**Kick-off: maze robot for the automation practicals**

Our process automation group needs a small differential-drive teaching robot. Students will program it to find its way through a maze. We build it ourselves, one class set of 20 a year. Students must be able to see how it works and repair it with hand tools.

**Where it runs**
- Level indoor floors, dry, with joints up to 1 mm.
- Maze corridors 300 mm wide, walls 120 mm high. It must turn on the spot within a 220 mm circle, so that a steering error doesn't end against a wall.

**What it must do**
- Reach at least 0.4 m/s. Start and brake at 1 m/s² without tipping over.
- Weigh no more than 1.5 kg, and carry 0.2 kg of students' own equipment on top.
- Measure the distance to walls ahead and to both sides, out to at least 0.6 m.
- Read dark marks on a pale floor.
- Notice a touch of 3 N anywhere round its body, and tell which corner was touched.
- Run for 2 hours on a charge, and recharge without taking the battery out.
- Show two short lines of text, and take simple commands from keys on the robot.
- Have one switch that cuts all power.

**What it must fit**
- The laboratory's 12 V, 1 A adapters, with 5.5 × 2.1 mm plugs.
- USB-B cables for programming.
- Our experiment boxes: 15-way D-sub, jack screws 33.3 mm apart.
- Our XBee radio modules: two rows of ten pins at 2 mm pitch, rows 22 mm apart.

**Cost**
Aim for €400 a robot in materials, bought parts and outside work, without our own labour. At 20 a year, whatever we pay once has to be earned back on very few robots.

# The design

**1. Loads from the maze**

I size for 1.5 kg plus 0.2 kg of payload, so 17 N of weight and at most 8.3 N on each wheel in normal driving. Starting at 1 m/s² takes 1.7 N, and rolling resistance at 5% takes 0.8 N. The wheels must push 2.5 N together.

**2. An outline that turns in 220 mm**

A square that turns in 220 mm is only 155 mm across. The drive line needs 147 mm over the wheels even with the motors touching, and a moving bumper with its clearance another 12 mm. A round body fits, but gives no flat faces for switches and needs a rolled bumper. I choose a regular octagon. The bumper is 181 mm across flats and the body sweeps 196 mm.

**3. Three open decks**

A closed moulded shell hides the works, and its tool would consume the budget at 20 a year. Flat decks on posts need no such tool.
- Base deck, 3 mm aluminium, underside 14 mm above the floor: motors, battery, charging.
- Middle deck, 2 mm, at 47 mm: motor electronics and bumper.
- Top deck, 2 mm, at 104 mm: display, keys, connectors, radio, and spare holes and small brackets for students' parts.

With two decks, the bumper would have nothing level to slide on at its height.

**4. Wheels driven straight from the gearmotors**

Two 25 mm gearmotors lie end to end on the axle line. Side by side with belts they would need pulleys and extra bearings.
- Speed: 64 mm wheels at 150 rpm give π × 0.064 × 2.5 = 0.50 m/s. A 50 mm wheel would give 0.39 m/s, too little.
- Torque: 2.5 N / 2 × 0.032 m = 0.04 N m per wheel. Spinning up the motor's rotor takes 0.5 × 0.017 kg × (0.0076 m)² × 34² × 31 rad/s² = 0.018 more. The 34:1 gearmotor is rated at 0.06 and stalls at 0.25 N m.
- Shaft: 8.3 N × 9.5 mm over 4.6 mm³ gives about 17 MPa where the flat begins, 51 with the notch, against some 240 for C45 in rotating bending.
- Bracket: wheel and motor put 8.3 × 25 + 0.93 × 12 = 219 N mm on the foot of a 2 mm aluminium angle, at its screws. Across the two holes that is 9 MPa, against about 70 in fatigue.

Each wheel is acetal with a rubber ring in a groove. A set screw needs metal, so a knurled brass hub is pressed into the wheel. The two lower decks are notched for the wheels, deep enough for a key to reach that screw.

**5. Three points on the floor, a fourth held clear**

With load-bearing castors at both ends, a floor joint would lift the driven wheels. So one 12 mm ball castor carries the rear, 60 mm behind the axle. A light nose castor stands 2.5 mm clear on unloaded tyres.

The battery sits at the rear, and a window lightens the front of the base. I estimate the centre of mass 9.5 mm behind the axle and 51 mm up, so the rear ball lifts at 9.81 × 9.5 / 51 = 1.8 m/s² of braking. Beyond that the robot rocks onto its nose and rolls on. Two acetal skids keep the deck's edge off the floor if a front corner is pressed down.

**6. One floating ring feels every side**

Separate bumper strips leave gaps at the corners. A closed aluminium ring, 20 mm high, floats round the middle deck. Two slotted acetal shoes guide it at the rear, and steel pins above and below the deck at the front.
- Four switches, one per slanted face, tell the corner. Each trips after 1.0 mm; the deck's lobes stop the ring after 2.1 mm there, which is 3 mm lengthwise or sideways.
- Four springs centre it. Each has 70,000 × 0.4⁴ / (8 × 4.1³ × 13) = 0.25 N/mm and is fitted at 2.0 N. At 45° to the travel, with its sideways stiffness of 2.0 / 21 = 0.095, each gives 0.17 N/mm. A square push on the front trips after 1.4 mm, so at 4 × 0.17 × 1.4 = 1 N, plus friction and the force of the switches' levers.
- Ring and wheels are 4.5 mm apart, 1.5 mm at full travel. A 2 mm splice plate would hit the wheel there, so both seams lie on slanted faces.

**7. Seeing walls, not over them**

Three infrared sensors cover 10 to 80 cm. Two look 30° to either side; one pans 90° each way on a hobby servo. An upright servo on the top deck puts its horn at 120 mm and the sensor above the walls. Turned over, it holds the sensor at 79 mm. The side sensors look out at 91 mm.

The scanner weighs about 16 g. Taking it as 10⁻⁵ kg m², reaching 500°/s in 0.05 s needs about 0.002 N m, against 0.08 rated. Two reflective sensors are to read the floor from a board under the base.

**8. Power low, logic high**

- A two-cell pack of 7.2 V and 2.2 Ah feeds a 3 A fuse and a changeover toggle. Lever up runs the robot; lever down cuts it off and connects the charger, which takes the 12 V adapter.
- The drive board sits on the middle deck, above and behind the motors, so their current stays off the top deck.
- The main board hangs 18 mm under the top deck. Display and D-sub plug or solder straight into it, and the USB socket opens at the rear right face.
- Only two ten-way ribbons join the top deck to the rest. Motor, switch and power leads rise through grommets. Every plug is keyed.

**Making twenty a year**

- Decks, bumper strips and sensor brackets: laser-cut aluminium 5052, bent where needed. No tools to pay for.
- Motor brackets and switch panel: sawn stock angle, drilled.
- Posts, pins, hubs and spring anchors: turned from bar.
- Wheels, castor holder and skids: turned acetal. A wheel mould at, say, €4,000 would cost €20 a wheel over five years.
- Shoes and socket block: side view routed from acetal sheet, holes drilled in a jig.
- Circuit boards and bumper springs: ordered to our own drawings.
- Drive and charge boards: clinched standoffs, so no nuts hang beneath.
- Bought: gearmotors, tyres, castors, servo, sensors, switches, display, battery, connectors and standard fasteners.

**Assembly and service**

1. Clinch the charge board's standoffs into the base, then fit both castors and the floor board under it.
2. Build each drive aside, then bolt it down.
3. Add charge board, switch panel, charging socket, battery, fuse, lower posts and skids.
4. Build the middle deck with drive board, upper posts, ring, springs and switches. Screw it on and plug in the lower leads.
5. Build the top deck with the main board and screw it on.
6. Plug in the two ribbons through the open sides, then the battery.

To open the robot, unplug two ribbons and undo four screws.

**Check against the brief**

- Open to view, and repaired with hand tools: met for all that is held by screws and plugs. Pressed hubs, clinched standoffs and soldered parts need the workshop; whether students may swap them whole must be asked.
- Turning circle 220 mm: met, 196 mm, or 202 mm with the ring pushed aside.
- Mass 1.5 kg: met by estimate, 1.2 kg; weigh the first one.
- Speed 0.4 m/s: met, 0.50 m/s at rated motor speed.
- Starting at 1 m/s²: torque met by estimate, at 0.058 of the rated 0.06 N m on a guessed rolling resistance. If that is higher, the half-second start may briefly pass the rating, as the motor stalls only at 0.25. Tipping back: met. With the load at the rear edge the weight acts (1.2 × 9.5 + 0.2 × 85) / 1.4 + 62 / 9.81 = 27 mm behind the axle, the ball at 60.
- Braking at 1 m/s² with 0.2 kg on top: to be tested. I estimate 1.3 m/s² before the rear ball lifts, with the load over the axle and its centre 20 mm above the deck; less with the load higher or at the front. From 1.2 × 9.5 / 0.2 = 57 mm ahead of the axle, the load lifts it even at rest, and the robot runs on its nose castor. To prevent that, weight must move rearward.
- Floor joints of 1 mm: to be tested. Loaded tyres leave the nose about 1.3 mm clear, give or take 0.5. A 1 mm step under the rear ball lowers it by 77.5 / 60 = 1.3 mm, so it can touch and unload the wheels: a shorter nose castor is needed.
- Walls to 0.6 m: met by the sensors' 0.8 m rating. Nearer than 0.1 m they can't be trusted, and near 45° to the right the front accessory bracket hangs 1 mm into the scanner's view, so its leg must be shortened.
- Floor marks: to be tested on the maze floor. The program has the sensors' board and lead, but not yet the sensors, which must be added first.
- Touch of 3 N anywhere, with its corner: to be tested, above all for pushes that twist the ring.
- Two hours: 2.2 Ah / 0.9 A = 2.4 h; the average current is to be tested.
- Charging inside, adapter, USB, D-sub and radio: met by the connectors; the circuits behind them are to be tested.
- Text, keys and power switch: met, with a 16 × 2 display, three buttons and the toggle.
- Twenty a year: met, no piece needs a dedicated mould or die.
- €400: not costed; the parts list must be priced before release. Untooled pieces, stock angle, spur gearmotors and a hobby servo serve it.

Weak spots still open:
- The ring is a feeler, not a buffer, and misses obstacles lower than 38 mm or only above 58 mm; ask whether the maze has any. A hard push on its side may bend it onto the wheel, so it must be stiffer there.
- At the foot of a ramp the driven wheels can lose the floor between the rigid castors; ramps would call for a sprung nose.
- With both motors and the servo stalled, a full battery gives about 4 A through plugs and a toggle rated at 3 A until the resettable motor fuses open. Those plugs and the toggle need a higher rating, or the drive board a current limit.
- The gearbox bush carries the wheel directly; its permitted side load must be checked.

design.py (build123d, millimetres) builds the pieces and their assembly, and ends with product, the parts list, where each made piece names the folder of its shop programs. Its other words: bodies: what moves as one, the first standing still; joins: how the copies of a body hold; joints: a tree, each at 0 in the pose drawn; holds_by: the pair that keeps a setting, or hand, or load; stops: copies that meet at the end of a range; couples: gears, screws, belts and cables; followers: pushed along until they touch; rolls: how it runs on the floor; springs: their two ends; cables: drawn only; order: each copy with the way it comes from, and how far; show: about six seconds of the product at work; along: threaded on before the wire is fixed; in_place: wound, tied or threaded where it sits; carries: the load of its use; yearly: how many are made in a year; spec: the ratings, loads, sizes and flows of such a product; drives: what moves each axis; tools: tool points with their payload; unit: two parts of one bought reducer or screw. Part 1 of 3:

FILE: design.py
"""TUC-Bot: octagonal two-wheel teaching robot. x runs along the axle, y forward, z up."""
import math

from build123d import *


# ---------------------------------------------------------------- decks and posts
DECK_AF = 170  # across flats, base and top deck
MID_AF = 166  # across flats, middle deck
DECK_CORNER = 1.5
BASE_Z, BASE_T, DECK_T = 14, 3, 2
LOWER_POST_D, LOWER_POST_L = 7, 30
UPPER_POST_D, UPPER_POST_L = 6, 55
POST_THREAD, POST_DRILL = 8, 11  # depths at each end
BASE_TOP = BASE_Z + BASE_T
MID_Z = BASE_TOP + LOWER_POST_L
MID_TOP = MID_Z + DECK_T
TOP_Z = MID_TOP + UPPER_POST_L
TOP = TOP_Z + DECK_T
LOWER_X, LOWER_Y = 73, 37
REAR_Y = -77  # the row of buttons, posts and standoffs
REAR_POST_X, FRONT_POST_X, FRONT_POST_Y = 10, 64, 25
NOTCH_X, NOTCH_W = 70.5, 62  # wheel notches, deep enough for a key to reach the hubs' set screws
M2_CLEAR, M3_CLEAR, M2_CLOSE, M3_CLOSE = 2.4, 3.4, 2.2, 3.2
M2_CORE, M25_CORE, M3_CORE = 1.6, 2.05, 2.5
M2_SINK, M3_SINK = 4.5, 6.7  # heads of ISO 10642
M2_NUT, M3_NUT, PANEL_NUT, M3_WASHER = 1.6, 2.4, 2, 0.5  # heights
CLINCH_D, CLINCH_L = 4.2, 6  # self-clinching M3 standoffs: the drive and charge boards need no nut, and nothing hangs under their decks
SIGNAL_GROMMET, SIGNAL_GROMMET_AT = (16, 12, 21), (0, 12)  # hole, bore, flange
POWER_GROMMET, POWER_GROMMET_AT = (12, 8, 16), (40, -51)
BASE_WINDOW, BASE_WINDOW_CORNER = [(60, 33), (60, 49), (39, 70)], 5  # its right half; it keeps the weight behind the axle

# ---------------------------------------------------------------- drives
WHEEL_D, WHEEL_W, TRACK = 64, 9, 160
TYRE_CORD = 6
RIM_BORE, WHEEL_BOSS_D, WHEEL_RECESS = 47, 14, 2
SPOKES, SPOKE_W, WINDOW_ROOT_R, WINDOW_CORNER_R = 5, 5, 4.5, 2.5
AXLE_Z = WHEEL_D / 2
WHEEL_X = (TRACK - WHEEL_W) / 2  # inner face
HUB_D, HUB_COLLAR, HUB_SEAT_L, HUB_LEAD_IN = 10, 5.5, 8.5, (0.4, 1)
WHEEL_BORE, HUB_SEAT_D = 8, 8.08  # knurled press fit
HUB_SCREW, HUB_SCREW_Z = (2.5, 3), -2.8  # set screw on the shaft's flat
GEARBOX_D, GEARBOX_L, MOTOR_D, MOTOR_L = 25, 21, 24.4, 30  # the gearbox stands 0.5 clear of its bracket's foot
MOTOR_BOSS_D, MOTOR_BOSS_L, MOTOR_PITCH = 7, 2.5, 17  # face of a 25 mm gearmotor
SHAFT_D, SHAFT_L, SHAFT_FLAT = 4, 13, 1.5  # the flat is measured from the axis
GEAR_RATIO = 34
ANGLE_T = 2
MOTOR_ANGLE, MOTOR_ANGLE_L, MOTOR_ANGLE_X = 25, 44, 69
MOTOR_FOOT_IN, MOTOR_FOOT_Y = 14, 17
CASTOR_Y, CASTOR_BALL, CASTOR_CUP, CASTOR_UP, CASTOR_OUT = -60, 12, 18, 9.5, 6.5
HOLDER_D = 34
HOLDER_BORE, HOLDER_PITCH, HOLDER_SCREW = 18.1, 27, (3, 8)  # the cup slides in, and a set screw holds it
HOLDER_H = BASE_Z - CASTOR_OUT
NOSE_Y, NOSE_CLEAR = 77.5, 2.5  # the nose rolls on this castor when braking or loaded in front; it stays clear on loaded tyres and at a floor's joint, so that the wheels keep their grip
NOSE_BALL, NOSE_CUP, NOSE_LIP = 10, 13, 2.5  # the ball stands NOSE_LIP out of its cup
NOSE_FLANGE, NOSE_FLANGE_T, NOSE_PITCH = 24, 1, 18
NOSE_H = BASE_Z - NOSE_CLEAR
SKID_D, SKID_H, SKID_ROUND = 11, 5, 1  # they keep the deck's edge off the floor when a front corner is pressed down
SLEEVE_D, SLEEVE_L = 6, 2  # a metal sleeve takes the screw's clamp past the acetal
SKID_HOLE, SKID_BORE = 6.1, 7.5  # for the sleeve, and for the washer that keeps the skid on it
SKID_BORE_L = SKID_H - SLEEVE_L
EDGE = 0.3  # edge break of turned pieces

# ---------------------------------------------------------------- bumper
RING_AF, RING_T, RING_H, RING_Z, BEND_R = 181, 1.5, 20, 38, 1.5
RING_IN = RING_AF / 2 - RING_T
RING_TRAVEL = 3  # lengthwise and sideways
STOP_AT, STOP_W, STOP_H, STOP_FLANK = 15, 12, 4, 60  # lobes of the middle deck that stop the ring, each over a switch's lever
STOP_GAP = RING_TRAVEL / math.sqrt(2)
END_STOP_W, END_STOP_GAP = 40, 3.5  # lobes that back the front and rear flats once a switch has tripped
SEAM_AT, SEAM_GAP = -12, 0.3  # along the slanted face
SPLICE_W, SPLICE_H, SPLICE_T, SPLICE_PITCH = 16, 19, 2, (10, 12)
GUIDE_SLOT = 2.6  # the middle deck's edge runs in the shoes at the rear, and between the pins at the front
SHOE_AT, SHOE_W, SHOE_HIGH, SHOE_REACH, SHOE_SCREW_Z = -28, 12, 55, 19, 42
SHOE_LOW, SHOE_BODY, SHOE_LUG_T = 38.5, 12, 2
SHOE_SLOT_END, SHOE_THREAD, SHOE_DRILL = 3.5, 8, 9.5  # the slot's end keeps the ring from twisting further
SHOE_EYE_D, SHOE_EYE_PITCH = 2, 7  # two eyes, so that one shoe serves left and right
TWIST_STOP_W = 5  # lobes that do the same at the front
PIN_D, PIN_L, PIN_AT = 5, 19, -1  # the upper guide pin rides on the deck and takes the spring; a lower one holds the ring down
PIN_THREAD, PIN_DRILL = 5.5, 7  # M2
PIN_Z = [MID_Z + (DECK_T + s * (GUIDE_SLOT + PIN_D)) / 2 for s in (1, -1)]
MILL_CORNER = 1.5  # inside corners of routed pieces
SPRING_D, SPRING_WIRE, SPRING_L, SPRING_FREE, SPRING_COILS = 4.5, 0.4, 24, 16, 13  # lengths over the hooks
SPRING_HOOK, SPRING_GAP = 3, 3.6  # inside and opening of the long hooks: they go onto a neck with the coils clear of its shoulders
SPRING_IN = 16.5  # from the ring: the springs lie over the deck along the slanted faces, where they best keep the ring from turning
SPRING_OUT, SPRING_Z = RING_IN - SPRING_IN, SHOE_HIGH - SHOE_LUG_T / 2  # the front ones rise to this height, and so take the ring's weight off the pins
NECK_D, NECK_W = 2, 1.5  # on pins and anchors: the hook goes on from the side, and is too small to pass the head
ANCHOR_HEX, ANCHOR_L = 4, 7.5
ANCHOR_STUD, ANCHOR_RELIEF = (2, 5.5), (1.5, 1)  # M2 stud and its relief
ANCHOR_NECK_Z = MID_TOP - SPRING_Z  # from its shoulder
SWITCH_OUT, SWITCH_AT, SWITCH_PITCH = 78.5, 14.5, 6.5  # it hangs under the deck, in plain holes, with its nuts on top
SWITCH_L, SWITCH_W, SWITCH_T, SWITCH_BACK, SWITCH_TAGS = 12.8, 6.5, 4.2, 1.5, (5, 3.5)  # case, its back behind the holes, pitch and length of the tags
LEVER_HINGE, LEVER_L, LEVER_T, LEVER_TIP = (-4.5, 4.2), 9, 2.4, 0.8
LEVER_FREE, LEVER_PRESSED = 45, 10  # its slope, free and right down; it trips at 30, half way to the ring's stop
LEVER_LIFT = math.degrees(math.asin((RING_IN - SWITCH_OUT - LEVER_HINGE[1] - LEVER_TIP) / LEVER_L))  # on the centred ring

# ---------------------------------------------------------------- supply
BATTERY_L, BATTERY_W, BATTERY_H, BATTERY_R, BATTERY_AT = 69, 38, 18.5, 9, (-18, -45)  # two 18650 cells side by side
BATTERY_WAYS = {"PACK": "red", "NTC": "white", "GND": "black"}  # ways 1 to 3 of its plug and socket, toward +x: plus, thermistor, minus
PAD_T, STRAP_W, STRAP_T, STRAP_X = 1, 16, 1, -27
FUSE_D, FUSE_BODY, FUSE_CAP, FUSE_AT = 11, 28, 22, (-5, -74)
TIE_X, TIE_W = 17, 2.5
ANGLE_LEG, ANGLE_L, ANGLE_FOOT_IN, ANGLE_FOOT_Y = 20, 16, 12, 4.5  # switch panel, and the feet of the accessory brackets
PANEL_OUT, PANEL_AT, TOGGLE_H, TOGGLE_HOLE = 80.5, 12.5, 11.5, 6.2
TOGGLE_BUSH, TOGGLE_PIVOT, TOGGLE_TILT = 6, 4, 12.5
BLOCK_OUT, BLOCK_W, BLOCK_H, JACK_H, JACK_HOLE = 78, 12, 19, 12.5, 8.2
BLOCK_AT = PANEL_AT - (ANGLE_L + BLOCK_W) / 2  # it butts against the switch panel
BLOCK_T, BLOCK_FOOT, BLOCK_FOOT_T = 4, 10, 5  # its foot points inward
BLOCK_SCREWS = [(-7.5, -3.5), (-7.5, 3.5)]  # M2, from under the deck

# ---------------------------------------------------------------- top deck
LCD_Y, LCD_PITCH, LCD_BEZEL, LCD_FRONT = -51.5, (75, 31), (71.3, 24.3), 7.6  # 1602 module
LCD_ROW = (-12.95, 15.5)  # middle of its 16 pins
BUTTON_PITCH, BUTTON_HOLE, BUTTON_TRAVEL = 20, 7.2, 1.5
DSUB_Y, DSUB_PITCH, DSUB_SHELL, DSUB_SLOPE = -20, 33.3, (24.7, 7.9), 80  # DA-15, IEC 60807-3
DSUB_CUTOUT = (28.8, 11.4, 3.3)  # the cut-out for a DA-15 mounted from behind: it passes the plug's shell
SLOT_Y, SLOT_SIZE = 17, (20, 8)  # for the servo lead and the radio ribbon
SPARE_HOLE_AT = (53.5, -22)  # and its mirror image: for the students' own parts
PAN_Y, SERVO_L, SERVO_W, SERVO_MID, SERVO_PITCH = 61, 30, 12.5, -8, 37
SERVO_HIGH, SERVO_EAR_T = 23.5, 2.5  # from the deck
SERVO_BUSH, SERVO_BUSH_Z = (3.5, 1.5, 5), 16.5  # where the lead leaves the case
SERVO_LOW, HORN_Z, HORN_T = -6.5, -14, 3
SIDE_BRACKET_X, FRONT_BRACKET_X, BRACKET_LEG, BRACKET_HOLE_H = 82, 25, 23, 9
BRACKET_BEND_R = 2
SIDE_SENSOR_AT, SIDE_SENSOR_TURN = (28, 4), 30  # screw pairs in the deck
SENSOR_T, SENSOR_FOOT_W, SENSOR_FOOT_BACK, SENSOR_FOOT_PITCH, SENSOR_PILOT = 1.5, 24, 6, 16, 4.6
SENSOR_OUT, SENSOR_LEG_W, SENSOR_LEG_TOP, SENSOR_LEG_H, SENSOR_DROP, SENSOR_CORNER = 8.5, 46, 5, 20, 13, 2  # the panning sensor stays behind the pressed ring, even nose down
SENSOR_PITCH = 37  # ears of a GP2Y0A21
RADIO_AT, RADIO_ROWS, ANTENNA_L, ANTENNA_LEAN = (-21, 55), 22, 25, 14  # XBee footprint

# ---------------------------------------------------------------- boards, each about the robot's upright axis
PCB_T, STANDOFF_L, SPACER_L, FLOOR_SPACER_L = 1.6, 18, 3, 1
MAIN_Z = TOP_Z - STANDOFF_L - PCB_T
MAIN_HALF = [(15, -71), (15, -81.5), (33, -81.5), (79, -35.5), (79, -29), (66, -16), (16, -16), (8, -1)]
MAIN_HOLES = [(31, REAR_Y), (-31, REAR_Y), (FRONT_POST_X, -FRONT_POST_Y), (-FRONT_POST_X, -FRONT_POST_Y), (0, -6)]
USB_OUT, USB_LEGS, USB_LEG_HOLE = 82, (10.3, 12), 2.3  # the shell's legs: behind the mouth, and apart
TRIMMER_OUT, TRIMMER_AT, TRIMMER_SIZE = 76, 14, (4.8, 9.5, 9.5)  # the display's contrast, beside the USB socket
CHOKE_OUT, CHOKE_AT, CHOKE_D, CHOKE_H = 75, 25.5, 11.5, 7.5  # the ring choke in the servo's supply, beside the trimmer; its axis stands CHOKE_H off the board
CHOKE_CORE, CHOKE_WIRE, CHOKE_PITCH, CHOKE_HOLE = (3, 3.6), 0.7, 5.08, 1  # the core's section, the wire, and the holes for its two ends
PH, XH = (2, 4.5, 6), (2.5, 5.75, 7)  # JST sockets: pitch, width and height
SERVO_PLUG, SERVO_SOCKET_SIZE = (7.8, 2.6, 14), (10, 4.6, 10)  # the servo's own keyed plug, 2.54 pitch: it fits no sensor's socket
PLUG_GRIP = 0.04  # plugs hold by sprung contacts and a detent, and are drawn this much wider than their sockets
PEG_HOLE = 1.5  # for the pegs that key the ribbon sockets, and for the terminal's pins
RIBBON_MAIN, RIBBON_DRIVE = (38, -44), (24, -39)  # and their mirror images
KEYS_AT, RADIO_LINK_AT = (42, -25), (-25, -21)
SIDE_SOCKET_Y, SIDE_SOCKET_X, SERVO_SOCKET_AT = -20, {"right": 32, "pan": -39, "left": -49}, (22, -26.5)
DRIVE_Z = MID_Z + CLINCH_L
DRIVE_SIZE, DRIVE_Y, DRIVE_PITCH = (64, 54), -33, (56, 46)
TERMINAL_AT = (4, -54)
MOTOR_SOCKET, FLOOR_SOCKET, BUMP_SOCKETS = (15, -10), (0, -10), {1: (27, -18), -1: (27, -25)}
CHARGE_Z = BASE_Z + CLINCH_L
CHARGE_SIZE, CHARGE_MID, CHARGE_HOLES = (24, 48), (30, -38), [(23, -57.5), (38, -18)]
BATTERY_SOCKET_X, HARNESS_SOCKET_AT = 35.5, (26.5, -18.2)
FLOOR_Z = BASE_Z - FLOOR_SPACER_L - PCB_T
FLOOR_SIZE, FLOOR_Y, FLOOR_PITCH, FLOOR_WINDOW, FLOOR_SENSOR_X = (44, 16), 22, 36, (26, 14), 9.5  # between axle and nose castor
RADIO_Z = TOP + SPACER_L
RADIO_SIZE, RADIO_MID, RADIO_PLUG_AT = (34, 38), (-24.5, 51), (-25, 35.5)
RADIO_HOLES = [(-38, 35.5), (-38, 66.5), (-11, 35.5)]

UP = (Align.CENTER, Align.CENTER, Align.MIN)
DOWN = (Align.CENTER, Align.CENTER, Align.MAX)
SIDES = (1, -1)  # right, left
CORNERS = [(1, -1), (1, 1), (-1, 1), (-1, -1)]  # the slanted faces: rear right, front right, front left, rear left
REAR_RIGHT, REAR, FRONT = CORNERS[0], CORNERS[::3], CORNERS[1:3]


def slant(out, along, z=0, corner=REAR_RIGHT):
    """A point at a slanted face: out from the middle, and along the face toward the wheel."""
    return Vector(corner[0] * (out + along) / math.sqrt(2), corner[1] * (out - along) / math.sqrt(2), z)


def heading(corner):
    return math.degrees(math.atan2(corner[1], corner[0]))


def at(point, turn=0):
    return Location(Vector(point), (0, 0, turn))


def under(point, turn=0):
    """Upside down."""
    return at(point, turn) * Rot(180, 0, 0)


def facing(point, way, across=(0, 0, 1)):
    return Location(Plane(Vector(point), x_dir=across, z_dir=way))


def spot(place, *point):
    return (place * Pos(*point)).position


def plan(points):
    return [(p.X, p.Y) for p in points]


def switch_place(corner):
    """Under the deck, its lever's tip toward a wheel. Every other switch lies on its other side, so that left and right mirror."""
    middle = at(slant(SWITCH_OUT, SWITCH_AT, MID_Z - SWITCH_T / 2, corner), heading(corner) - 90)
    return middle * Rot(0, 90 - 90 * math.prod(corner), 0) * Pos(0, 0, -SWITCH_T / 2)


def spring_place(corner):
    """From a shoe's eye or a pin's neck toward its anchor."""
    hook, z = (SHOE_AT + (SHOE_EYE_PITCH + SHOE_EYE_D) / 2, SPRING_Z) if corner in REAR else (PIN_AT - NECK_D / 2, PIN_Z[0])
    rise = (SPRING_Z - z) / (SPRING_L - 2 * SPRING_WIRE - NECK_D)
    return facing(slant(SPRING_OUT, hook - SPRING_WIRE, z, corner), slant(0, 1, rise, corner), slant(1, 0, 0, corner))


def on_ring(corner, along, z):
    """On the ring's outer face, looking out."""
    return facing(slant(RING_AF / 2, along, z, corner), slant(1, 0, 0, corner))


# ---------------------------------------------------------------- where things stand
LOWER_POSTS = [(sx * LOWER_X, sy * LOWER_Y) for sx, sy in CORNERS]
UPPER_POSTS = [(s * x, y) for x, y in ((REAR_POST_X, REAR_Y), (FRONT_POST_X, FRONT_POST_Y)) for s in SIDES]
MOTOR_BRACKETS = [at((s * MOTOR_ANGLE_X, 0, BASE_TOP), 90 + s * 90) for s in SIDES]
MOTORS = [facing((s * (MOTOR_ANGLE_X - ANGLE_T), 0, AXLE_Z), (s, 0, 0), (0, s, 0)) for s in SIDES]
WHEELS = [facing((s * WHEEL_X, 0, AXLE_Z), (s, 0, 0), (0, s, 0)) for s in SIDES]
MOTOR_FEET = plan(spot(b, MOTOR_FOOT_IN, s * MOTOR_FOOT_Y, 0) for b in MOTOR_BRACKETS for s in SIDES)
CASTOR = at((0, CASTOR_Y, CASTOR_OUT))
CASTOR_HOLES = [(s * HOLDER_PITCH / 2, CASTOR_Y) for s in SIDES]
NOSE = at((0, NOSE_Y, BASE_Z))
NOSE_HOLES = [(s * NOSE_PITCH / 2, NOSE_Y) for s in SIDES]
FLOOR_HOLES = [(s * FLOOR_PITCH / 2, FLOOR_Y) for s in SIDES]
PANEL = at(slant(PANEL_OUT, PANEL_AT, BASE_TOP), heading(REAR_RIGHT) + 180)
PANEL_FEET = plan(spot(PANEL, ANGLE_FOOT_IN, s * ANGLE_FOOT_Y, 0) for s in SIDES)
TOGGLE = facing(slant(PANEL_OUT - ANGLE_T - PANEL_NUT, PANEL_AT, BASE_TOP + TOGGLE_H), slant(1, 0))  # a nut behind the panel keeps the lever inside the pressed ring
BLOCK = at(slant(BLOCK_OUT, BLOCK_AT, BASE_TOP), heading(REAR_RIGHT))
BLOCK_HOLES = plan(spot(BLOCK, *p, 0) for p in BLOCK_SCREWS)
JACK = facing(slant(BLOCK_OUT, BLOCK_AT, BASE_TOP + JACK_H), slant(1, 0))
BATTERY = at((*BATTERY_AT, BASE_TOP + PAD_T))
BATTERY_SOCKET = facing((BATTERY_SOCKET_X, CHARGE_MID[1] - CHARGE_SIZE[1] / 2 + XH[2], CHARGE_Z + PCB_T + XH[1] / 2), (0, -1, 0), (1, 0, 0))
HARNESS_SOCKET = at((*HARNESS_SOCKET_AT, CHARGE_Z + PCB_T))
FUSE = facing((*FUSE_AT, BASE_TOP + FUSE_D / 2), (1, 0, 0))
STRIPS = [at((0, 0, RING_Z), heading(c)) for c in CORNERS[::2]]
SPLICES = [s * facing((RING_IN - SPLICE_T, SEAM_AT, RING_H / 2), (1, 0, 0), (0, 1, 0)) for s in STRIPS]
SHOES = [at(slant(RING_IN, SHOE_AT, 0, c), heading(c)) for c in REAR]
SHOE_SCREWS = [on_ring(c, SHOE_AT, SHOE_SCREW_Z) for c in REAR]
PIN_SCREWS = [on_ring(c, along, z) for along, z in zip((PIN_AT, SHOE_AT), PIN_Z) for c in FRONT]  # upper right, upper left, lower right, lower left
PINS = [screw * under((0, 0, -RING_T)) for screw in PIN_SCREWS]
SPRINGS = [spring_place(c) for c in CORNERS]
ANCHORS = plan(spot(s, 0, 0, SPRING_L - SPRING_WIRE - NECK_D / 2) for s in SPRINGS)
SWITCHES = [switch_place(c) for c in CORNERS]
SWITCH_HOLES = plan(spot(w, s * SWITCH_PITCH / 2, 0, 0) for w in SWITCHES for s in SIDES)
RING_STOPS = [*[(at(slant(RING_IN - STOP_GAP, STOP_AT, 0, c), heading(c) - 90), STOP_W) for c in CORNERS],
              *[(at(slant(RING_IN - STOP_GAP, SHOE_AT, 0, c), heading(c) - 90), TWIST_STOP_W) for c in FRONT],
              *[(at((0, s * (RING_IN - END_STOP_GAP), 0), 90 - 90 * s), END_STOP_W) for s in SIDES]]
DRIVE_HOLES = [(sx * DRIVE_PITCH[0] / 2, DRIVE_Y + sy * DRIVE_PITCH[1] / 2) for sx, sy in CORNERS]
LCD = at((0, LCD_Y, TOP_Z - SPACER_L))
LCD_HOLES = [(sx * LCD_PITCH[0] / 2, LCD_Y + sy * LCD_PITCH[1] / 2) for sx, sy in CORNERS]
LCD_PINS = (LCD_ROW[0], LCD_Y + LCD_ROW[1])
BUTTONS = [(k * BUTTON_PITCH, REAR_Y) for k in (-1, 0, 1)]
DSUB_HOLES = [(s * DSUB_PITCH / 2, DSUB_Y) for s in SIDES]
SERVO = at((0, PAN_Y, TOP))
SERVO_HOLES = [(0, PAN_Y + SERVO_MID + s * SERVO_PITCH / 2) for s in SIDES]
ACCESSORY_BRACKETS = [under((SIDE_BRACKET_X, 0, TOP_Z), 180), under((-SIDE_BRACKET_X, 0, TOP_Z)), under((FRONT_BRACKET_X, DECK_AF / 2, TOP_Z), -90)]
ACCESSORY_FEET = plan(spot(b, ANGLE_FOOT_IN, s * ANGLE_FOOT_Y, 0) for b in ACCESSORY_BRACKETS for s in SIDES)
SENSOR_BRACKETS = [*[at((s * SIDE_SENSOR_AT[0], SIDE_SENSOR_AT[1], TOP_Z), -s * SIDE_SENSOR_TURN) for s in SIDES], SERVO * Pos(0, 0, HORN_Z)]
SENSOR_FEET = plan(spot(b, s * SENSOR_FOOT_PITCH / 2, 0, 0) for b in SENSOR_BRACKETS for s in SIDES)
SENSORS = [b * facing((0, SENSOR_OUT, -SENSOR_DROP), (0, 1, 0), (-1, 0, 0)) for b in SENSOR_BRACKETS]
SENSOR_PLUGS = [s * facing((0, -6.5, 2.5), (0, -1, 0), (1, 0, 0)) for s in SENSORS]
RADIO = at((*RADIO_AT, RADIO_Z + PCB_T))
USB = under(slant(USB_OUT, 0, MAIN_Z), heading(REAR_RIGHT))
TRIMMER = under(slant(TRIMMER_OUT, TRIMMER_AT, MAIN_Z), heading(REAR_RIGHT))
CHOKE = under(slant(CHOKE_OUT, CHOKE_AT, MAIN_Z), heading(REAR_RIGHT))
TERMINAL = at((*TERMINAL_AT, DRIVE_Z + PCB_T), 90)
MOTOR_SOCKETS = [at((s * MOTOR_SOCKET[0], MOTOR_SOCKET[1], DRIVE_Z + PCB_T), 90 - 90 * s) for s in SIDES]
FLOOR_SOCKETS = [at((*FLOOR_SOCKET, DRIVE_Z + PCB_T)), at((0, FLOOR_Y, FLOOR_Z + PCB_T), 180)]
BUMPER_SOCKETS = [at((sx * BUMP_SOCKETS[sy][0], BUMP_SOCKETS[sy][1], DRIVE_Z + PCB_T)) for sx, sy in CORNERS]
SIDE_SOCKETS = [facing((x, SIDE_SOCKET_Y - 3, MAIN_Z + PCB_T + PH[1] / 2), (0, 1, 0), (-1, 0, 0)) for x in SIDE_SOCKET_X.values()]
SERVO_SOCKET = facing((*SERVO_SOCKET_AT, MAIN_Z + PCB_T + SERVO_SOCKET_SIZE[1] / 2), (0, 1, 0), (-1, 0, 0))
WIDE_SOCKETS = [at((s * x, y, z + PCB_T), 90) for (x, y), z in ((RIBBON_DRIVE, DRIVE_Z), (RIBBON_MAIN, MAIN_Z)) for s in SIDES]
NARROW_SOCKETS = [at((*KEYS_AT, MAIN_Z + PCB_T)), at((*RADIO_LINK_AT, MAIN_Z + PCB_T)), at((*RADIO_PLUG_AT, RADIO_Z + PCB_T))]


# ================================================================ made pieces
def deck_outline(across, notched, lobes=()):
    with BuildSketch() as outline:
        RegularPolygon(across / 2, 8, major_radius=False, rotation=22.5)
        for place, width in lobes:
            with Locations(place):
                Trapezoid(width + 2 * STOP_H / math.tan(math.radians(STOP_FLANK)), STOP_H, STOP_FLANK, align=(Align.CENTER, Align.MAX))
        Rectangle(across, 2 * across, mode=Mode.INTERSECT)
        if notched:
            with Locations(*[(s * (NOTCH_X + 10), 0) for s in SIDES]):
                Rectangle(20, NOTCH_W, mode=Mode.SUBTRACT)
        fillet(outline.vertices(), DECK_CORNER)
    return outline.sketch


def d_shape(width, height, radius):
    """The outline of a D-sub shell, its long side toward +y."""
    with BuildSketch() as shape:
        Trapezoid(width + 2 * radius * (1 / math.tan(math.radians(DSUB_SLOPE / 2)) - 1), height, DSUB_SLOPE, rotation=180)
        fillet(shape.vertices(), radius)
    return shape.sketch


def make_base_deck():
    with BuildPart() as deck:
        extrude(deck_outline(DECK_AF, True), BASE_T)
        with BuildSketch():
            with Locations(*LOWER_POSTS, *FLOOR_HOLES, *PANEL_FEET):
                Circle(M3_CLEAR / 2)
            with Locations(*CHARGE_HOLES):
                Circle(CLINCH_D / 2)
            with Locations(*NOSE_HOLES, *BLOCK_HOLES):
                Circle(M2_CLEAR / 2)
            with Locations(*MOTOR_FEET):
                Circle(M3_CLOSE / 2)
            with Locations((0, CASTOR_Y)):
                Circle(CASTOR_CUP / 2 + 0.2)  # clears the castor's cup
            with Locations((0, FLOOR_Y)):
                RectangleRounded(*FLOOR_WINDOW, 2)
            with Locations(*[(STRAP_X, BATTERY_AT[1] + s * (BATTERY_W + BASE_T) / 2) for s in SIDES]):
                SlotOverall(STRAP_W + 4, BASE_T)
            with Locations(*[(TIE_X, FUSE_AT[1] + s * (FUSE_D + BASE_T) / 2) for s in SIDES]):
                SlotOverall(TIE_W + 4, BASE_T)
        extrude(amount=BASE_T, mode=Mode.SUBTRACT)
        with BuildSketch() as window:
            Polygon(*BASE_WINDOW, *[(-x, y) for x, y in reversed(BASE_WINDOW)], align=None)
            fillet(window.vertices(), BASE_WINDOW_CORNER)
        extrude(amount=BASE_T, mode=Mode.SUBTRACT)
        with Locations(*[(*p, BASE_T) for p in CASTOR_HOLES]):
            CounterSinkHole(M3_CLEAR / 2, M3_SINK / 2, BASE_T, 90)  # the battery lies over these screws
    return deck.part


def make_middle_deck():
    with BuildPart() as deck:
        extrude(deck_outline(MID_AF, True, RING_STOPS), DECK_T)
        with BuildSketch():
            with Locations(*LOWER_POSTS, *UPPER_POSTS):
                Circle(M3_CLEAR / 2)
            with Locations(*DRIVE_HOLES):
                Circle(CLINCH_D / 2)
            with Locations(*SWITCH_HOLES, *ANCHORS):
                Circle(M2_CLOSE / 2)
            with Locations(SIGNAL_GROMMET_AT):
                Circle(SIGNAL_GROMMET[0] / 2)
            with Locations(POWER_GROMMET_AT):
                Circle(POWER_GROMMET[0] / 2)
        extrude(amount=DECK_T, mode=Mode.SUBTRACT)
    return deck.part


def make_top_deck():
    dsub = d_shape(*DSUB_CUTOUT)
    with BuildPart() as deck:
        extrude(deck_outline(DECK_AF, False), DECK_T)
        with BuildSketch():
            with Locations(*UPPER_POSTS, *MAIN_HOLES, *ACCESSORY_FEET, *SENSOR_FEET[:4], *[(s * SPARE_HOLE_AT[0], SPARE_HOLE_AT[1]) for s in SIDES]):
                Circle(M3_CLEAR / 2)
            with Locations(*DSUB_HOLES):
                Circle(M3_CLOSE / 2)
            with Locations(*LCD_HOLES, *SERVO_HOLES, *RADIO_HOLES):
                Circle(M2_CLEAR / 2)
            with Locations(*BUTTONS):
                Circle(BUTTON_HOLE / 2)
            with Locations((0, LCD_Y)):
                RectangleRounded(LCD_BEZEL[0] + 0.6, LCD_BEZEL[1] + 0.6, 0.5)
            with Locations((0, DSUB_Y)):
                add(dsub)
            with Locations((0, SLOT_Y)):
                SlotOverall(*SLOT_SIZE)
            with Locations((0, PAN_Y + SERVO_MID)):
                RectangleRounded(SERVO_W + 0.6, SERVO_L + 0.6, 1)
        extrude(amount=DECK_T, mode=Mode.SUBTRACT)
    return deck.part


def post(diameter, length):
    """Round bar, tapped M3 at both ends."""
    r, core = diameter / 2, M3_CORE / 2
    half = [(0, POST_DRILL + 0.75), (core, POST_DRILL), (core, POST_THREAD), (1.5, POST_THREAD), (1.5, 0), (r - EDGE, 0), (r, EDGE)]
    with BuildPart() as bar:
        with BuildSketch(Plane.XZ):
            Polygon(*half, *[(x, length - z) for x, z in reversed(half)], align=None)
        revolve(axis=Axis.Z)
    return bar.part


def make_lower_post():
    return post(LOWER_POST_D, LOWER_POST_L)


def make_upper_post():
    return post(UPPER_POST_D, UPPER_POST_L)


def angle(leg, length, foot_holes, wall_holes):
    """Stock angle, its heel along y. Holes: (distance from the heel, y, diameter)."""
    with BuildPart() as bracket:
        with BuildSketch(Plane.XZ):
            Polygon((0, 0), (leg, 0), (leg, ANGLE_T), (ANGLE_T, ANGLE_T), (ANGLE_T, leg), (0, leg), align=None)
        extrude(amount=length / 2, both=True)
        for x, y, d in foot_holes:
            with Locations((x, y, ANGLE_T)):
                Hole(d / 2, ANGLE_T)
        for z, y, d in wall_holes:
            with Locations(facing((ANGLE_T, y, z), (1, 0, 0))):
                Hole(d / 2, ANGLE_T)
    return bracket.part


MOTOR_FOOT_HOLES = [(MOTOR_FOOT_IN, s * MOTOR_FOOT_Y, M3_CLOSE) for s in SIDES]
MOTOR_WALL_HOLES = [(AXLE_Z - BASE_TOP, 0, MOTOR_BOSS_D), *[(AXLE_Z - BASE_TOP, s * MOTOR_PITCH / 2, M3_CLOSE) for s in SIDES]]
ANGLE_FOOT_HOLES = [(ANGLE_FOOT_IN, s * ANGLE_FOOT_Y, M3_CLEAR) for s in SIDES]
PANEL_WALL_HOLES = [(TOGGLE_H, 0, TOGGLE_HOLE)]


def make_motor_bracket():
    return angle(MOTOR_ANGLE, MOTOR_ANGLE_L, MOTOR_FOOT_HOLES, MOTOR_WALL_HOLES)


def make_switch_panel():
    return angle(ANGLE_LEG, ANGLE_L, ANGLE_FOOT_HOLES, PANEL_WALL_HOLES)


def make_accessory_bracket():
    """Bent from the decks' sheet, its heel along y."""
    with BuildPart() as bracket:
        with BuildSketch(Plane.XZ) as side:
            Polygon((0, 0), (ANGLE_LEG, 0), (ANGLE_LEG, DECK_T), (DECK_T, DECK_T), (DECK_T, BRACKET_LEG), (0, BRACKET_LEG), align=None)
            fillet(side.vertices().sort_by_distance((DECK_T, DECK_T))[0], BRACKET_BEND_R)
            fillet(side.vertices().sort_by_distance((0, 0))[0], BRACKET_BEND_R + DECK_T)
        extrude(amount=ANGLE_L / 2, both=True)
        with Locations(*[(ANGLE_FOOT_IN, s * ANGLE_FOOT_Y, DECK_T) for s in SIDES]):
            Hole(M3_CLEAR / 2, DECK_T)
        with Locations(facing((DECK_T, 0, BRACKET_HOLE_H), (1, 0, 0))):
            Hole(M2_CLEAR / 2, DECK_T)
    return bracket.part


def wheel_window():
    """The opening between two spokes, about +y."""
    half = math.pi / SPOKES
    apex = SPOKE_W / 2 / math.sin(half)
    with BuildSketch() as window:
        Polygon((0, apex), (WHEEL_D * math.tan(half), apex + WHEEL_D), (-WHEEL_D * math.tan(half), apex + WHEEL_D), align=None)
        Circle(RIM_BORE / 2, mode=Mode.INTERSECT)
        fillet(window.vertices().group_by(Axis.Y)[-1], WINDOW_CORNER_R)
        fillet(window.vertices().sort_by(Axis.Y)[0], WINDOW_ROOT_R)
    return window.sketch


def make_wheel():
    rim, window = (WHEEL_D - TYRE_CORD) / 2, wheel_window()
    with BuildPart() as wheel:
        with BuildSketch(Plane.XZ):
            Polygon((WHEEL_BORE / 2 + EDGE, 0), (rim, 0), (rim, WHEEL_W), (WHEEL_BORE / 2, WHEEL_W), (WHEEL_BORE / 2, EDGE), align=None)
            with Locations((rim, WHEEL_W / 2)):
                Circle(TYRE_CORD / 2, mode=Mode.SUBTRACT)  # the tyre's groove
        revolve(axis=Axis.Z)
        with BuildSketch(Plane.XY.offset(WHEEL_W)):
            Circle(RIM_BORE / 2)
            Circle(WHEEL_BOSS_D / 2, mode=Mode.SUBTRACT)
        extrude(amount=-WHEEL_RECESS, mode=Mode.SUBTRACT)
        with BuildSketch():
            with PolarLocations(0, SPOKES):
                add(window)
        extrude(amount=WHEEL_W, mode=Mode.SUBTRACT)
    return wheel.part


def make_hub():
    r, seat, bore = HUB_D / 2, HUB_SEAT_D / 2, SHAFT_D / 2
    with BuildPart() as hub:
        with BuildSketch(Plane.XZ):
            Polygon((bore, EDGE - HUB_COLLAR), (bore + EDGE, -HUB_COLLAR), (r - EDGE, -HUB_COLLAR), (r, EDGE - HUB_COLLAR), (r, 0), (seat, 0),
                    (seat, HUB_SEAT_L - HUB_LEAD_IN[1]), (seat - HUB_LEAD_IN[0], HUB_SEAT_L), (bore, HUB_SEAT_L), align=None)
        revolve(axis=Axis.Z)
        with Locations(facing((0, r, HUB_SCREW_Z), (0, 1, 0))):
            Hole(HUB_SCREW[0] / 2, r)  # M2.5, for the set screw
    return hub.part


def make_castor_holder():
    r, bore = HOLDER_D / 2, HOLDER_BORE / 2
    with BuildPart() as holder:
        with BuildSketch(Plane.XZ):
            Polygon((bore + EDGE, 0), (r - EDGE, 0), (r, EDGE), (r, HOLDER_H), (bore, HOLDER_H), (bore, EDGE), align=None)
        revolve(axis=Axis.Z)
        with Locations(*[(s * HOLDER_PITCH / 2, 0, HOLDER_H) for s in SIDES]):
            Hole(1.5)  # M3
        with Locations(facing((0, r, HOLDER_H / 2), (0, 1, 0))):
            Hole(HOLDER_SCREW[0] / 2, r)  # M3, for the set screw
    return holder.part


def make_skid():
    with BuildPart() as skid:
        Cylinder(SKID_D / 2, SKID_H, align=UP)
        fillet(skid.edges().group_by(Axis.Z)[0], SKID_ROUND)
        with Locations(under((0, 0, 0))):
            CounterBoreHole(SKID_HOLE / 2, SKID_BORE / 2, SKID_BORE_L)
    return skid.part


def strip_holes(half):
    """Countersunk and plain holes of the front (0) or rear (1) strip, in its own frame."""
    def own(screws):
        places = [STRIPS[half].inverse() * screw for screw in screws]
        return [p for p in places if p.position.Y > math.copysign(SEAM_AT, -p.position.X)]

    seams = [facing((s * RING_AF / 2, s * SEAM_AT + SPLICE_PITCH[0] / 2, (RING_H + k * SPLICE_PITCH[1]) / 2), (s, 0, 0)) for s in SIDES for k in SIDES]
    return seams + own(PIN_SCREWS), own(SHOE_SCREWS)


def bumper_strip(half):
    """Half of the ring, from the seam on its +x face to the seam on its -x face."""
    sunk, plain = strip_holes(half)
    with BuildPart() as strip:
        with BuildSketch() as outer:
            RegularPolygon(RING_AF / 2, 8, major_radius=False, rotation=22.5)
            fillet(outer.vertices(), BEND_R + RING_T)
        extrude(amount=RING_H)
        with BuildSketch() as inner:
            RegularPolygon(RING_IN, 8, major_radius=False, rotation=22.5)
            fillet(inner.vertices(), BEND_R)
            for s in SIDES:
                with Locations((s * RING_AF / 2, s * SEAM_AT + SEAM_GAP / 2)):
                    Rectangle(RING_AF, RING_AF, align=(Align.CENTER, Align.MAX))
        extrude(amount=RING_H, mode=Mode.SUBTRACT)
        with Locations(*sunk):
            CounterSinkHole(M2_CLEAR / 2, M2_SINK / 2, RING_T, 90)
        for place in plain:
            with Locations(place):
                Hole(M3_CLEAR / 2, RING_T)
    return strip.part


def make_front_bumper_strip():
    return bumper_strip(0)


def make_rear_bumper_strip():
    return bumper_strip(1)


def make_splice_plate():
    with BuildPart() as plate:
        with BuildSketch():
            RectangleRounded(SPLICE_W, SPLICE_H, 1)
            with GridLocations(*SPLICE_PITCH, 2, 2):
                Circle(1, mode=Mode.SUBTRACT)  # M2
        extrude(amount=SPLICE_T)
    return plate.part


def shoe_outline():
    """Seen from the side: the ring's inner face at x = 0, heights from the floor."""
    lug = SHOE_HIGH - SHOE_LUG_T
    with BuildSketch() as outline:
        Polygon((0, SHOE_LOW), (0, SHOE_HIGH), (-SHOE_REACH, SHOE_HIGH), (-SHOE_REACH, lug), (-SHOE_BODY, lug), (-SHOE_BODY, SHOE_LOW), align=None)
        fillet(outline.vertices().sort_by_distance((-SHOE_BODY, lug))[0], MILL_CORNER)
        with Locations((-SHOE_SLOT_END - SHOE_BODY / 2, MID_Z + DECK_T / 2)):
            SlotCenterToCenter(SHOE_BODY, GUIDE_SLOT, mode=Mode.SUBTRACT)  # slides on the middle deck
    return outline.sketch


def make_bumper_shoe():
    with BuildPart() as shoe:
        extrude(Plane.XZ * shoe_outline(), SHOE_W / 2, both=True)
        with Locations(facing((0, 0, SHOE_SCREW_Z), (1, 0, 0))):
            CounterBoreHole(M3_CORE / 2, 1.5, SHOE_THREAD, SHOE_DRILL)  # M3
        with Locations(*[(-SPRING_IN, s * SHOE_EYE_PITCH / 2, SHOE_HIGH) for s in SIDES]):
            Hole(SHOE_EYE_D / 2, SHOE_LUG_T)  # eyes for the spring's hook
    return shoe.part


def make_guide_pin():
    """It seats on the ring at z = 0."""
    r = PIN_D / 2
    with BuildPart() as pin:
        with BuildSketch(Plane.XZ):
            Polygon((0, 0), (r - EDGE, 0), (r, EDGE), (r, PIN_L - EDGE), (r - EDGE, PIN_L), (0, PIN_L), align=None)
            with Locations((NECK_D / 2, SPRING_IN)):
                Rectangle(PIN_D, NECK_W, align=(Align.MIN, Align.CENTER), mode=Mode.SUBTRACT)
        revolve(axis=Axis.Z)
        with Locations(under((0, 0, 0))):
            CounterBoreHole(M2_CORE / 2, 1, PIN_THREAD, PIN_DRILL)  # M2
    return pin.part


def make_bumper_spring():
    with BuildPart() as spring:
        Cylinder(SPRING_D / 2, SPRING_L, align=UP)
        Hole(SPRING_D / 2 - SPRING_WIRE)
    return spring.part


def make_spring_anchor():
    """The hexagon's shoulder lies on z = 0, and the stud points to +z."""
    with BuildPart() as anchor:
        with BuildSketch():
            RegularPolygon(ANCHOR_HEX / 2, 6, major_radius=False)
        extrude(amount=-ANCHOR_L)
        Cylinder(ANCHOR_STUD[0] / 2, ANCHOR_STUD[1], align=UP)  # M2
        chamfer(anchor.edges().group_by(Axis.Z)[-1], EDGE)
        with BuildSketch(Plane.XZ):
            with Locations((NECK_D / 2, ANCHOR_NECK_Z)):
                Rectangle(ANCHOR_HEX, NECK_W, align=(Align.MIN, Align.CENTER))
            with Locations((ANCHOR_RELIEF[0] / 2, 0)):
                Rectangle(ANCHOR_HEX, ANCHOR_RELIEF[1], align=(Align.MIN, Align.MIN))
        revolve(axis=Axis.Z, mode=Mode.SUBTRACT)
    return anchor.part


def block_outline():
    with BuildSketch() as outline:
        Polygon((0, 0), (0, BLOCK_H), (-BLOCK_T, BLOCK_H), (-BLOCK_T, BLOCK_FOOT_T), (-BLOCK_FOOT, BLOCK_FOOT_T), (-BLOCK_FOOT, 0), align=None)
        fillet(outline.vertices().sort_by_distance((-BLOCK_T, BLOCK_FOOT_T))[0], MILL_CORNER)
    return outline.sketch


def make_socket_block():
    with BuildPart() as block:
        extrude(Plane.XZ * block_outline(), BLOCK_W / 2, both=True)
        with Locations(facing((0, 0, JACK_H), (1, 0, 0))):
            Hole(JACK_HOLE / 2, BLOCK_T)
        with Locations(*[(*p, BLOCK_FOOT_T) for p in BLOCK_SCREWS]):
            Hole(1, BLOCK_FOOT_T)  # M2
    return block.part


def make_sensor_bracket():
    """The foot's upper face lies on z = 0; the leg hangs down and faces +y."""
    with BuildPart() as bracket:
        with BuildSketch(Plane.YZ) as side:
            Polygon((-SENSOR_FOOT_BACK, 0), (-SENSOR_FOOT_BACK, -SENSOR_T), (SENSOR_OUT - SENSOR_T, -SENSOR_T), (SENSOR_OUT - SENSOR_T, -SENSOR_LEG_H),
                    (SENSOR_OUT, -SENSOR_LEG_H), (SENSOR_OUT, 0), align=None)
            fillet(side.vertices().sort_by_distance((SENSOR_OUT, 0))[0], BEND_R + SENSOR_T)
            fillet(side.vertices().sort_by_distance((SENSOR_OUT - SENSOR_T, -SENSOR_T))[0], BEND_R)
        extrude(amount=SENSOR_FOOT_W / 2, both=True)
        with BuildSketch(Plane.XZ.offset(-SENSOR_OUT)):
            with Locations((0, -(SENSOR_LEG_TOP + SENSOR_LEG_H) / 2)):
                RectangleRounded(SENSOR_LEG_W, SENSOR_LEG_H - SENSOR_LEG_TOP, SENSOR_CORNER)
            with Locations(*[(s * SENSOR_PITCH / 2, -SENSOR_DROP) for s in SIDES]):
                Circle(M3_CLEAR / 2, mode=Mode.SUBTRACT)
        extrude(amount=SENSOR_T)
        Hole(SENSOR_PILOT / 2, SENSOR_T)  # clears the horn's screw
        with GridLocations(SENSOR_FOOT_PITCH, 0, 2, 1):
            Hole(M3_CLEAR / 2, SENSOR_T)
    return bracket.part


def make_battery_pad():
    with BuildPart() as pad:
        with BuildSketch():
            RectangleRounded(BATTERY_L + 2, BATTERY_W - 1, 3)  # it covers the castor's screws
        extrude(amount=PAD_T)
    return pad.part


def pegs(sockets, ways):
    return plan(spot(socket, 0.635 * ways + 0.75, -0.5, 0) for socket in sockets)


def make_main_board():
    with BuildPart() as board:
        with BuildSketch() as outline:
            Polygon(*MAIN_HALF, *[(-x, y) for x, y in reversed(MAIN_HALF)], align=None)
            fillet(outline.vertices(), 1)
            with Locations(*MAIN_HOLES):
                Circle(M3_CLOSE / 2, mode=Mode.SUBTRACT)
            with Locations(*pegs(WIDE_SOCKETS[2:], 10), *pegs(NARROW_SOCKETS[:2], 6)):
                Circle(PEG_HOLE / 2, mode=Mode.SUBTRACT)
            with Locations(*plan(spot(USB, -USB_LEGS[0], s * USB_LEGS[1] / 2, 0) for s in SIDES)):
                Circle(USB_LEG_HOLE / 2, mode=Mode.SUBTRACT)
            with Locations(*plan(spot(CHOKE, s * CHOKE_PITCH / 2, 0, 0) for s in SIDES)):
                Circle(CHOKE_HOLE / 2, mode=Mode.SUBTRACT)
        extrude(amount=PCB_T)
    return board.part


def plain_board(size, middle, holes, hole, peg_holes=()):
    with BuildPart() as board:
        with BuildSketch():
            with Locations(middle):
                RectangleRounded(*size, 1)
            with Locations(*holes):
                Circle(hole / 2, mode=Mode.SUBTRACT)
            for peg in peg_holes:
                with Locations(peg):
                    Circle(PEG_HOLE / 2, mode=Mode.SUBTRACT)
        extrude(amount=PCB_T)
    return board.part


def make_drive_board():
    return plain_board(DRIVE_SIZE, (0, DRIVE_Y), DRIVE_HOLES, M3_CLOSE, pegs(WIDE_SOCKETS[:2], 10) + plan(spot(TERMINAL, s * 2.54, 0, 0) for s in SIDES))


def make_charge_board():
    return plain_board(CHARGE_SIZE, CHARGE_MID, CHARGE_HOLES, M3_CLOSE)


def make_floor_board():
    return plain_board(FLOOR_SIZE, (0, FLOOR_Y), FLOOR_HOLES, M3_CLOSE)


def make_radio_board():
    return plain_board(RADIO_SIZE, RADIO_MID, RADIO_HOLES, M2_CLOSE, pegs(NARROW_SOCKETS[2:], 6))


# ================================================================ bought units
def make_gearbox():
    """The face lies on z = 0, the shaft points to +z."""
    with BuildPart() as box:
        Cylinder(GEARBOX_D / 2, GEARBOX_L, align=DOWN)
        chamfer(box.edges().filter_by(GeomType.CIRCLE), 0.4)
        Cylinder(MOTOR_BOSS_D / 2 - 0.025, MOTOR_BOSS_L, align=UP)  # bronze bush, which centres it
        with Locations((0, 0, -6)):
            Cylinder(GEARBOX_D / 2 - 1, GEARBOX_L - 8, align=DOWN, mode=Mode.SUBTRACT)  # room of the gear train
        with Locations((0, 0, MOTOR_BOSS_L)):
            Hole(SHAFT_D / 2 + 0.02, GEARBOX_L / 2)
        Hole(1.03)
        with GridLocations(MOTOR_PITCH, 0, 2, 1):
            Hole(1.5, 5)  # M3
    return box.part


def make_motor_can():
    with BuildPart() as can:
        with Locations((0, 0, -GEARBOX_L)):
            Cylinder(MOTOR_D / 2, MOTOR_L, align=DOWN)
        fillet(can.edges().filter_by(GeomType.CIRCLE), 0.8)
        with Locations((0, 0, -GEARBOX_L - 2)):
            Cylinder(8, MOTOR_L - 5, align=DOWN, mode=Mode.SUBTRACT)  # bore of the magnets
        Hole(1.03, GEARBOX_L + MOTOR_L)
    return can.part


def make_motor_rotor():
    tail = -GEARBOX_L - MOTOR_L - PCB_T
    with BuildPart() as rotor:
        with Locations((0, 0, -11.3)):
            Cylinder(1, -tail - 11.3 + 2, align=DOWN)
            Cylinder(2.4, 6, align=DOWN)  # pinion
        with Locations((0, 0, -GEARBOX_L - 4)):
            Cylinder(7.6, 16, align=DOWN)  # armature
            Cylinder(2.5, 22, align=DOWN)  # commutator
        with Locations((0, 0, tail - 0.5)):
            Cylinder(6, 3, align=DOWN)  # the encoder's magnet disc
    return rotor.part

def make_output_shaft():
    with BuildPart() as shaft:
        with Locations((0, 0, -11)):
            Cylinder(SHAFT_D / 2 - 0.01, SHAFT_L + 11, align=UP)
        chamfer(shaft.edges().group_by(Axis.Z)[-1], 0.3)
        with Locations((0, 0, -6.1)):
            Cylinder(9, 3, align=DOWN)  # last wheel of the train
        with Locations((0, SHAFT_FLAT + 1, 3.5)):
            Box(SHAFT_D, 2, SHAFT_L, align=UP, mode=Mode.SUBTRACT)
    return shaft.part


def make_encoder_board():
    with BuildPart() as board:
        with Locations((0, 0, -GEARBOX_L - MOTOR_L)):
            Cylinder(12, PCB_T, align=DOWN)
            Hole(2, PCB_T)
        with Locations((0, 0, -GEARBOX_L - MOTOR_L - PCB_T)):
            with PolarLocations(7.5, 2, -135, 180):
                Box(1.5, 4, 3.5, align=DOWN)  # Hall sensors
    return board.part


def make_tyre():
    with BuildPart() as tyre:
        with Locations((0, 0, WHEEL_W / 2)):
            Torus((WHEEL_D - TYRE_CORD) / 2, TYRE_CORD / 2)
    return tyre.part


def make_castor_housing():
    """The rim seats on z = 0."""
    with BuildPart() as housing:
        Cylinder(CASTOR_CUP / 2, CASTOR_UP, align=UP)
        fillet(housing.edges().group_by(Axis.Z)[-1], 2)
        Cylinder(11, 2, align=DOWN)
        Cone(6.6, 9.5, 2.5, align=DOWN)  # cover that keeps the ball in
        with Locations((0, 0, CASTOR_BALL / 2 - CASTOR_OUT)):
            Sphere(CASTOR_BALL / 2 + 0.1, mode=Mode.SUBTRACT)
    return housing.part


def make_castor_ball():
    with BuildPart() as ball:
        with Locations((0, 0, CASTOR_BALL / 2 - CASTOR_OUT)):
            Sphere(CASTOR_BALL / 2)
    return ball.part


def make_nose_castor_housing():
    """The flange seats on z = 0."""
    with BuildPart() as housing:
        Cylinder(NOSE_CUP / 2, NOSE_H - NOSE_LIP, align=DOWN)
        chamfer(housing.edges().group_by(Axis.Z)[0], 1.5)  # rolled in, to keep the ball
        with BuildSketch():
            SlotOverall(NOSE_FLANGE, NOSE_CUP + 1)
            with GridLocations(NOSE_PITCH, 0, 2, 1):
                Circle(M2_CLEAR / 2, mode=Mode.SUBTRACT)
        extrude(amount=-NOSE_FLANGE_T)
        with Locations((0, 0, NOSE_BALL / 2 - NOSE_H)):
            Sphere(NOSE_BALL / 2 + 0.1, mode=Mode.SUBTRACT)
    return housing.part


def make_nose_castor_ball():
    with BuildPart() as ball:
        with Locations((0, 0, NOSE_BALL / 2 - NOSE_H)):
            Sphere(NOSE_BALL / 2)
    return ball.part


def make_bumper_switch():
    """It lies on z = 0, the origin between its holes, the lever toward +y."""
    with BuildPart() as case:
        with Locations((0, SWITCH_W / 2 - SWITCH_BACK, 0)):
            Box(SWITCH_L, SWITCH_W, SWITCH_T, align=UP)
        chamfer(case.edges().filter_by(Axis.Z), 0.3)
        with GridLocations(SWITCH_PITCH, 0, 2, 1):
            Hole(M2_CLOSE / 2)
        with Locations((0, LEVER_HINGE[1], SWITCH_T / 2)):
            Box(SWITCH_L - 1.4, 2.2, LEVER_T + 0.2, mode=Mode.SUBTRACT)  # the lever's slot
    return case.part


def make_bumper_switch_lever():
    with BuildPart() as lever:
        with Locations(at((*LEVER_HINGE, SWITCH_T / 2), LEVER_LIFT)):
            Cylinder(1, LEVER_T)
            Box(LEVER_L, 1.2, LEVER_T, align=(Align.MIN, Align.CENTER, Align.CENTER))
            with Locations((LEVER_L, 0, 0)):
                Cylinder(LEVER_TIP, LEVER_T)
    return lever.part


def make_bumper_switch_tags():
    pitch, length = SWITCH_TAGS
    with BuildPart() as tags:
        with Locations(*[(s * pitch / 2, -SWITCH_BACK - length / 2, SWITCH_T / 2) for s in SIDES]):
            Box(0.4, length, 2)
        with Locations(facing((0, 1 - SWITCH_BACK - length, SWITCH_T / 2), (1, 0, 0))):
            Cylinder(0.5, SWITCH_L, mode=Mode.SUBTRACT)
    return tags.part


def make_battery():
    with BuildPart() as pack:
        Box(BATTERY_L, BATTERY_W, BATTERY_H, align=UP)
        fillet(pack.edges().filter_by(Axis.X), BATTERY_R)  # its lead leaves the sleeve at the +x end
    return pack.part


def strap(span, height, radius, width):
    """A band drawn tight round something on the base deck and through two slots; z = 0 is the deck's underside."""
    with BuildPart() as band:
        for grow, mode in ((STRAP_T, Mode.ADD), (0, Mode.SUBTRACT)):
            with BuildSketch(Plane.XZ) as loop:
                with Locations((0, height / 2)):
                    Rectangle(span + 2 * grow, height + 2 * grow)
                fillet(loop.vertices().group_by(Axis.Y)[-1], radius + grow - 0.01)
                if grow:
                    fillet(loop.vertices().group_by(Axis.Y)[0], grow)
            extrude(amount=width / 2, both=True, mode=mode)
    return band.part


def make_battery_strap():
    return strap(BATTERY_W, BASE_T + PAD_T + BATTERY_H, BATTERY_R, STRAP_W)


def make_cable_tie():
    loop = strap(FUSE_D, BASE_T + FUSE_D, FUSE_D / 2, TIE_W)
    with BuildPart() as tie:
        add(loop)
        with Locations((FUSE_D / 2 + 1.8, 0, BASE_T + 3)):
            Box(3.6, 4.7, 5)  # head
    return tie.part


def make_fuse_holder():
    """Along z, the joint of body and cap at z = 0."""
    r = FUSE_D / 2
    with BuildPart() as holder:
        with BuildSketch(Plane.XZ):
            Polygon((0, -FUSE_CAP), (2.5, -FUSE_CAP), (r, 3 - FUSE_CAP), (r, -0.6), (r - 1.2, -0.6), (r - 1.2, 0.6), (r, 0.6), (r, FUSE_BODY - 3), (2.5, FUSE_BODY), (0, FUSE_BODY), align=None)
        revolve(axis=Axis.Z)
    return holder.part


def make_toggle_body():
    """The bush starts at z = 0; the lever swings along x, and joins the middle tag to the tag that it points away from."""
    with BuildPart() as body:
        Box(13.2, 7.9, 9.7, align=DOWN)
        Cylinder(3, TOGGLE_BUSH, align=UP)
        chamfer(body.edges().group_by(Axis.Z)[-1], 0.4)
        with Locations((0, 0, TOGGLE_PIVOT - 2.3)):
            Cylinder(2.2, TOGGLE_BUSH, align=UP, mode=Mode.SUBTRACT)
        with Locations(*[(x, 0, -9.7) for x in (-4.7, 0, 4.7)]):
            Box(0.8, 2, 4.2, align=DOWN)  # solder tags
    return body.part


def make_toggle_lever():
    with BuildPart() as lever:
        with Locations(Location((0, 0, TOGGLE_PIVOT), (0, -TOGGLE_TILT, 0))):
            Sphere(2.15)
            Cone(1, 1.4, 6, align=UP)
            with Locations((0, 0, 6)):
                Sphere(1.45)
    return lever.part


def make_charging_socket():
    """For a 5.5 x 2.1 plug; the flange bears on z = 0."""
    with BuildPart() as socket:
        Cylinder(5, 2, align=UP)
        Cylinder(4, 8, align=DOWN)
        Cylinder(3.25, 9, align=DOWN)
        with Locations((0, 0, 2)):
            Hole(2.85, 9.5)
        with Locations((0, 0, -7.5)):
            Cylinder(1, 8, align=UP)  # centre pin
        with Locations((2.2, 0, -9), (-2.2, 0, -9)):
            Box(0.5, 2, 4, align=DOWN)  # solder tags
    return socket.part


def make_grommet(hole, bore, flange):
    """The deck's upper face lies on z = 0."""
    with BuildPart() as grommet:
        with Locations((0, 0, 1), (0, 0, -DECK_T - 1)):
            Cylinder(flange / 2, 2)
        fillet(grommet.edges().filter_by(GeomType.CIRCLE), 0.8)
        Cylinder(hole / 2, DECK_T, align=DOWN)
        Hole(bore / 2)
    return grommet.part


def make_display_board():
    with BuildPart() as board:
        Box(80, 36, PCB_T, align=DOWN)
        with GridLocations(*LCD_PITCH, 2, 2):
            Hole(1.25)
        with Locations((-16, -2, -PCB_T), (16, -2, -PCB_T)):
            Cone(6, 8, 2, align=DOWN)  # chips under epoxy
    return board.part


def make_display_bezel():
    with BuildPart() as bezel:
        Box(*LCD_BEZEL, LCD_FRONT, align=UP)
        fillet(bezel.edges().group_by(Axis.Z)[-1], 0.5)
        Box(LCD_BEZEL[0] - 1, LCD_BEZEL[1] - 1, LCD_FRONT - 0.7, align=UP, mode=Mode.SUBTRACT)
        with Locations((0, 0, LCD_FRONT)):
            Box(64.5, 16, 2, mode=Mode.SUBTRACT)
            with GridLocations(0, 20, 1, 2):
                Box(62, 1, 0.5, mode=Mode.SUBTRACT)  # pressed beads
    return bezel.part


def make_display_glass():
    with BuildPart() as glass:
        Box(LCD_BEZEL[0] - 1, LCD_BEZEL[1] - 1, LCD_FRONT - 0.7, align=UP)
    return glass.part


def make_pin_socket(pins, pitch, height, pin):
    with BuildPart() as strip:
        Box(pins * pitch, pitch, height, align=UP)
        with Locations((0, 0, height)):
            with GridLocations(pitch, 0, pins, 1):
                Box(pin, pin, height - 1, align=DOWN, mode=Mode.SUBTRACT)
    return strip.part


def make_display_header():
    """Hangs under z = 0."""
    with BuildPart() as header:
        Box(16 * 2.54, 2.54, 2.5, align=DOWN)
        with GridLocations(2.54, 0, 16, 1):
            Box(0.64, 0.64, 11, align=DOWN)
    return header.part


def make_button_body():
    """The collar bears on z = 0."""
    with BuildPart() as body:
        Cylinder(4.5, 2, align=UP)
        chamfer(body.edges().group_by(Axis.Z)[-1], 0.5)
        Cylinder(3.5, 6, align=DOWN)  # M7 x 0.75
        Cylinder(3.3, 13, align=DOWN)
        with Locations((0, 0, 2)):
            Hole(1.55, 5 + BUTTON_TRAVEL)
        with Locations((0, 2, -13), (0, -2, -13)):
            Box(1.8, 0.4, 4, align=DOWN)  # solder tags
    return body.part


def make_button_cap():
    with BuildPart() as cap:
        with Locations((0, 0, 2 + BUTTON_TRAVEL)):
            Cylinder(3.2, 5, align=UP)
            fillet(cap.edges().group_by(Axis.Z)[-1], 1.6)
            Cylinder(1.5, 5 + BUTTON_TRAVEL, align=DOWN)
    return cap.part
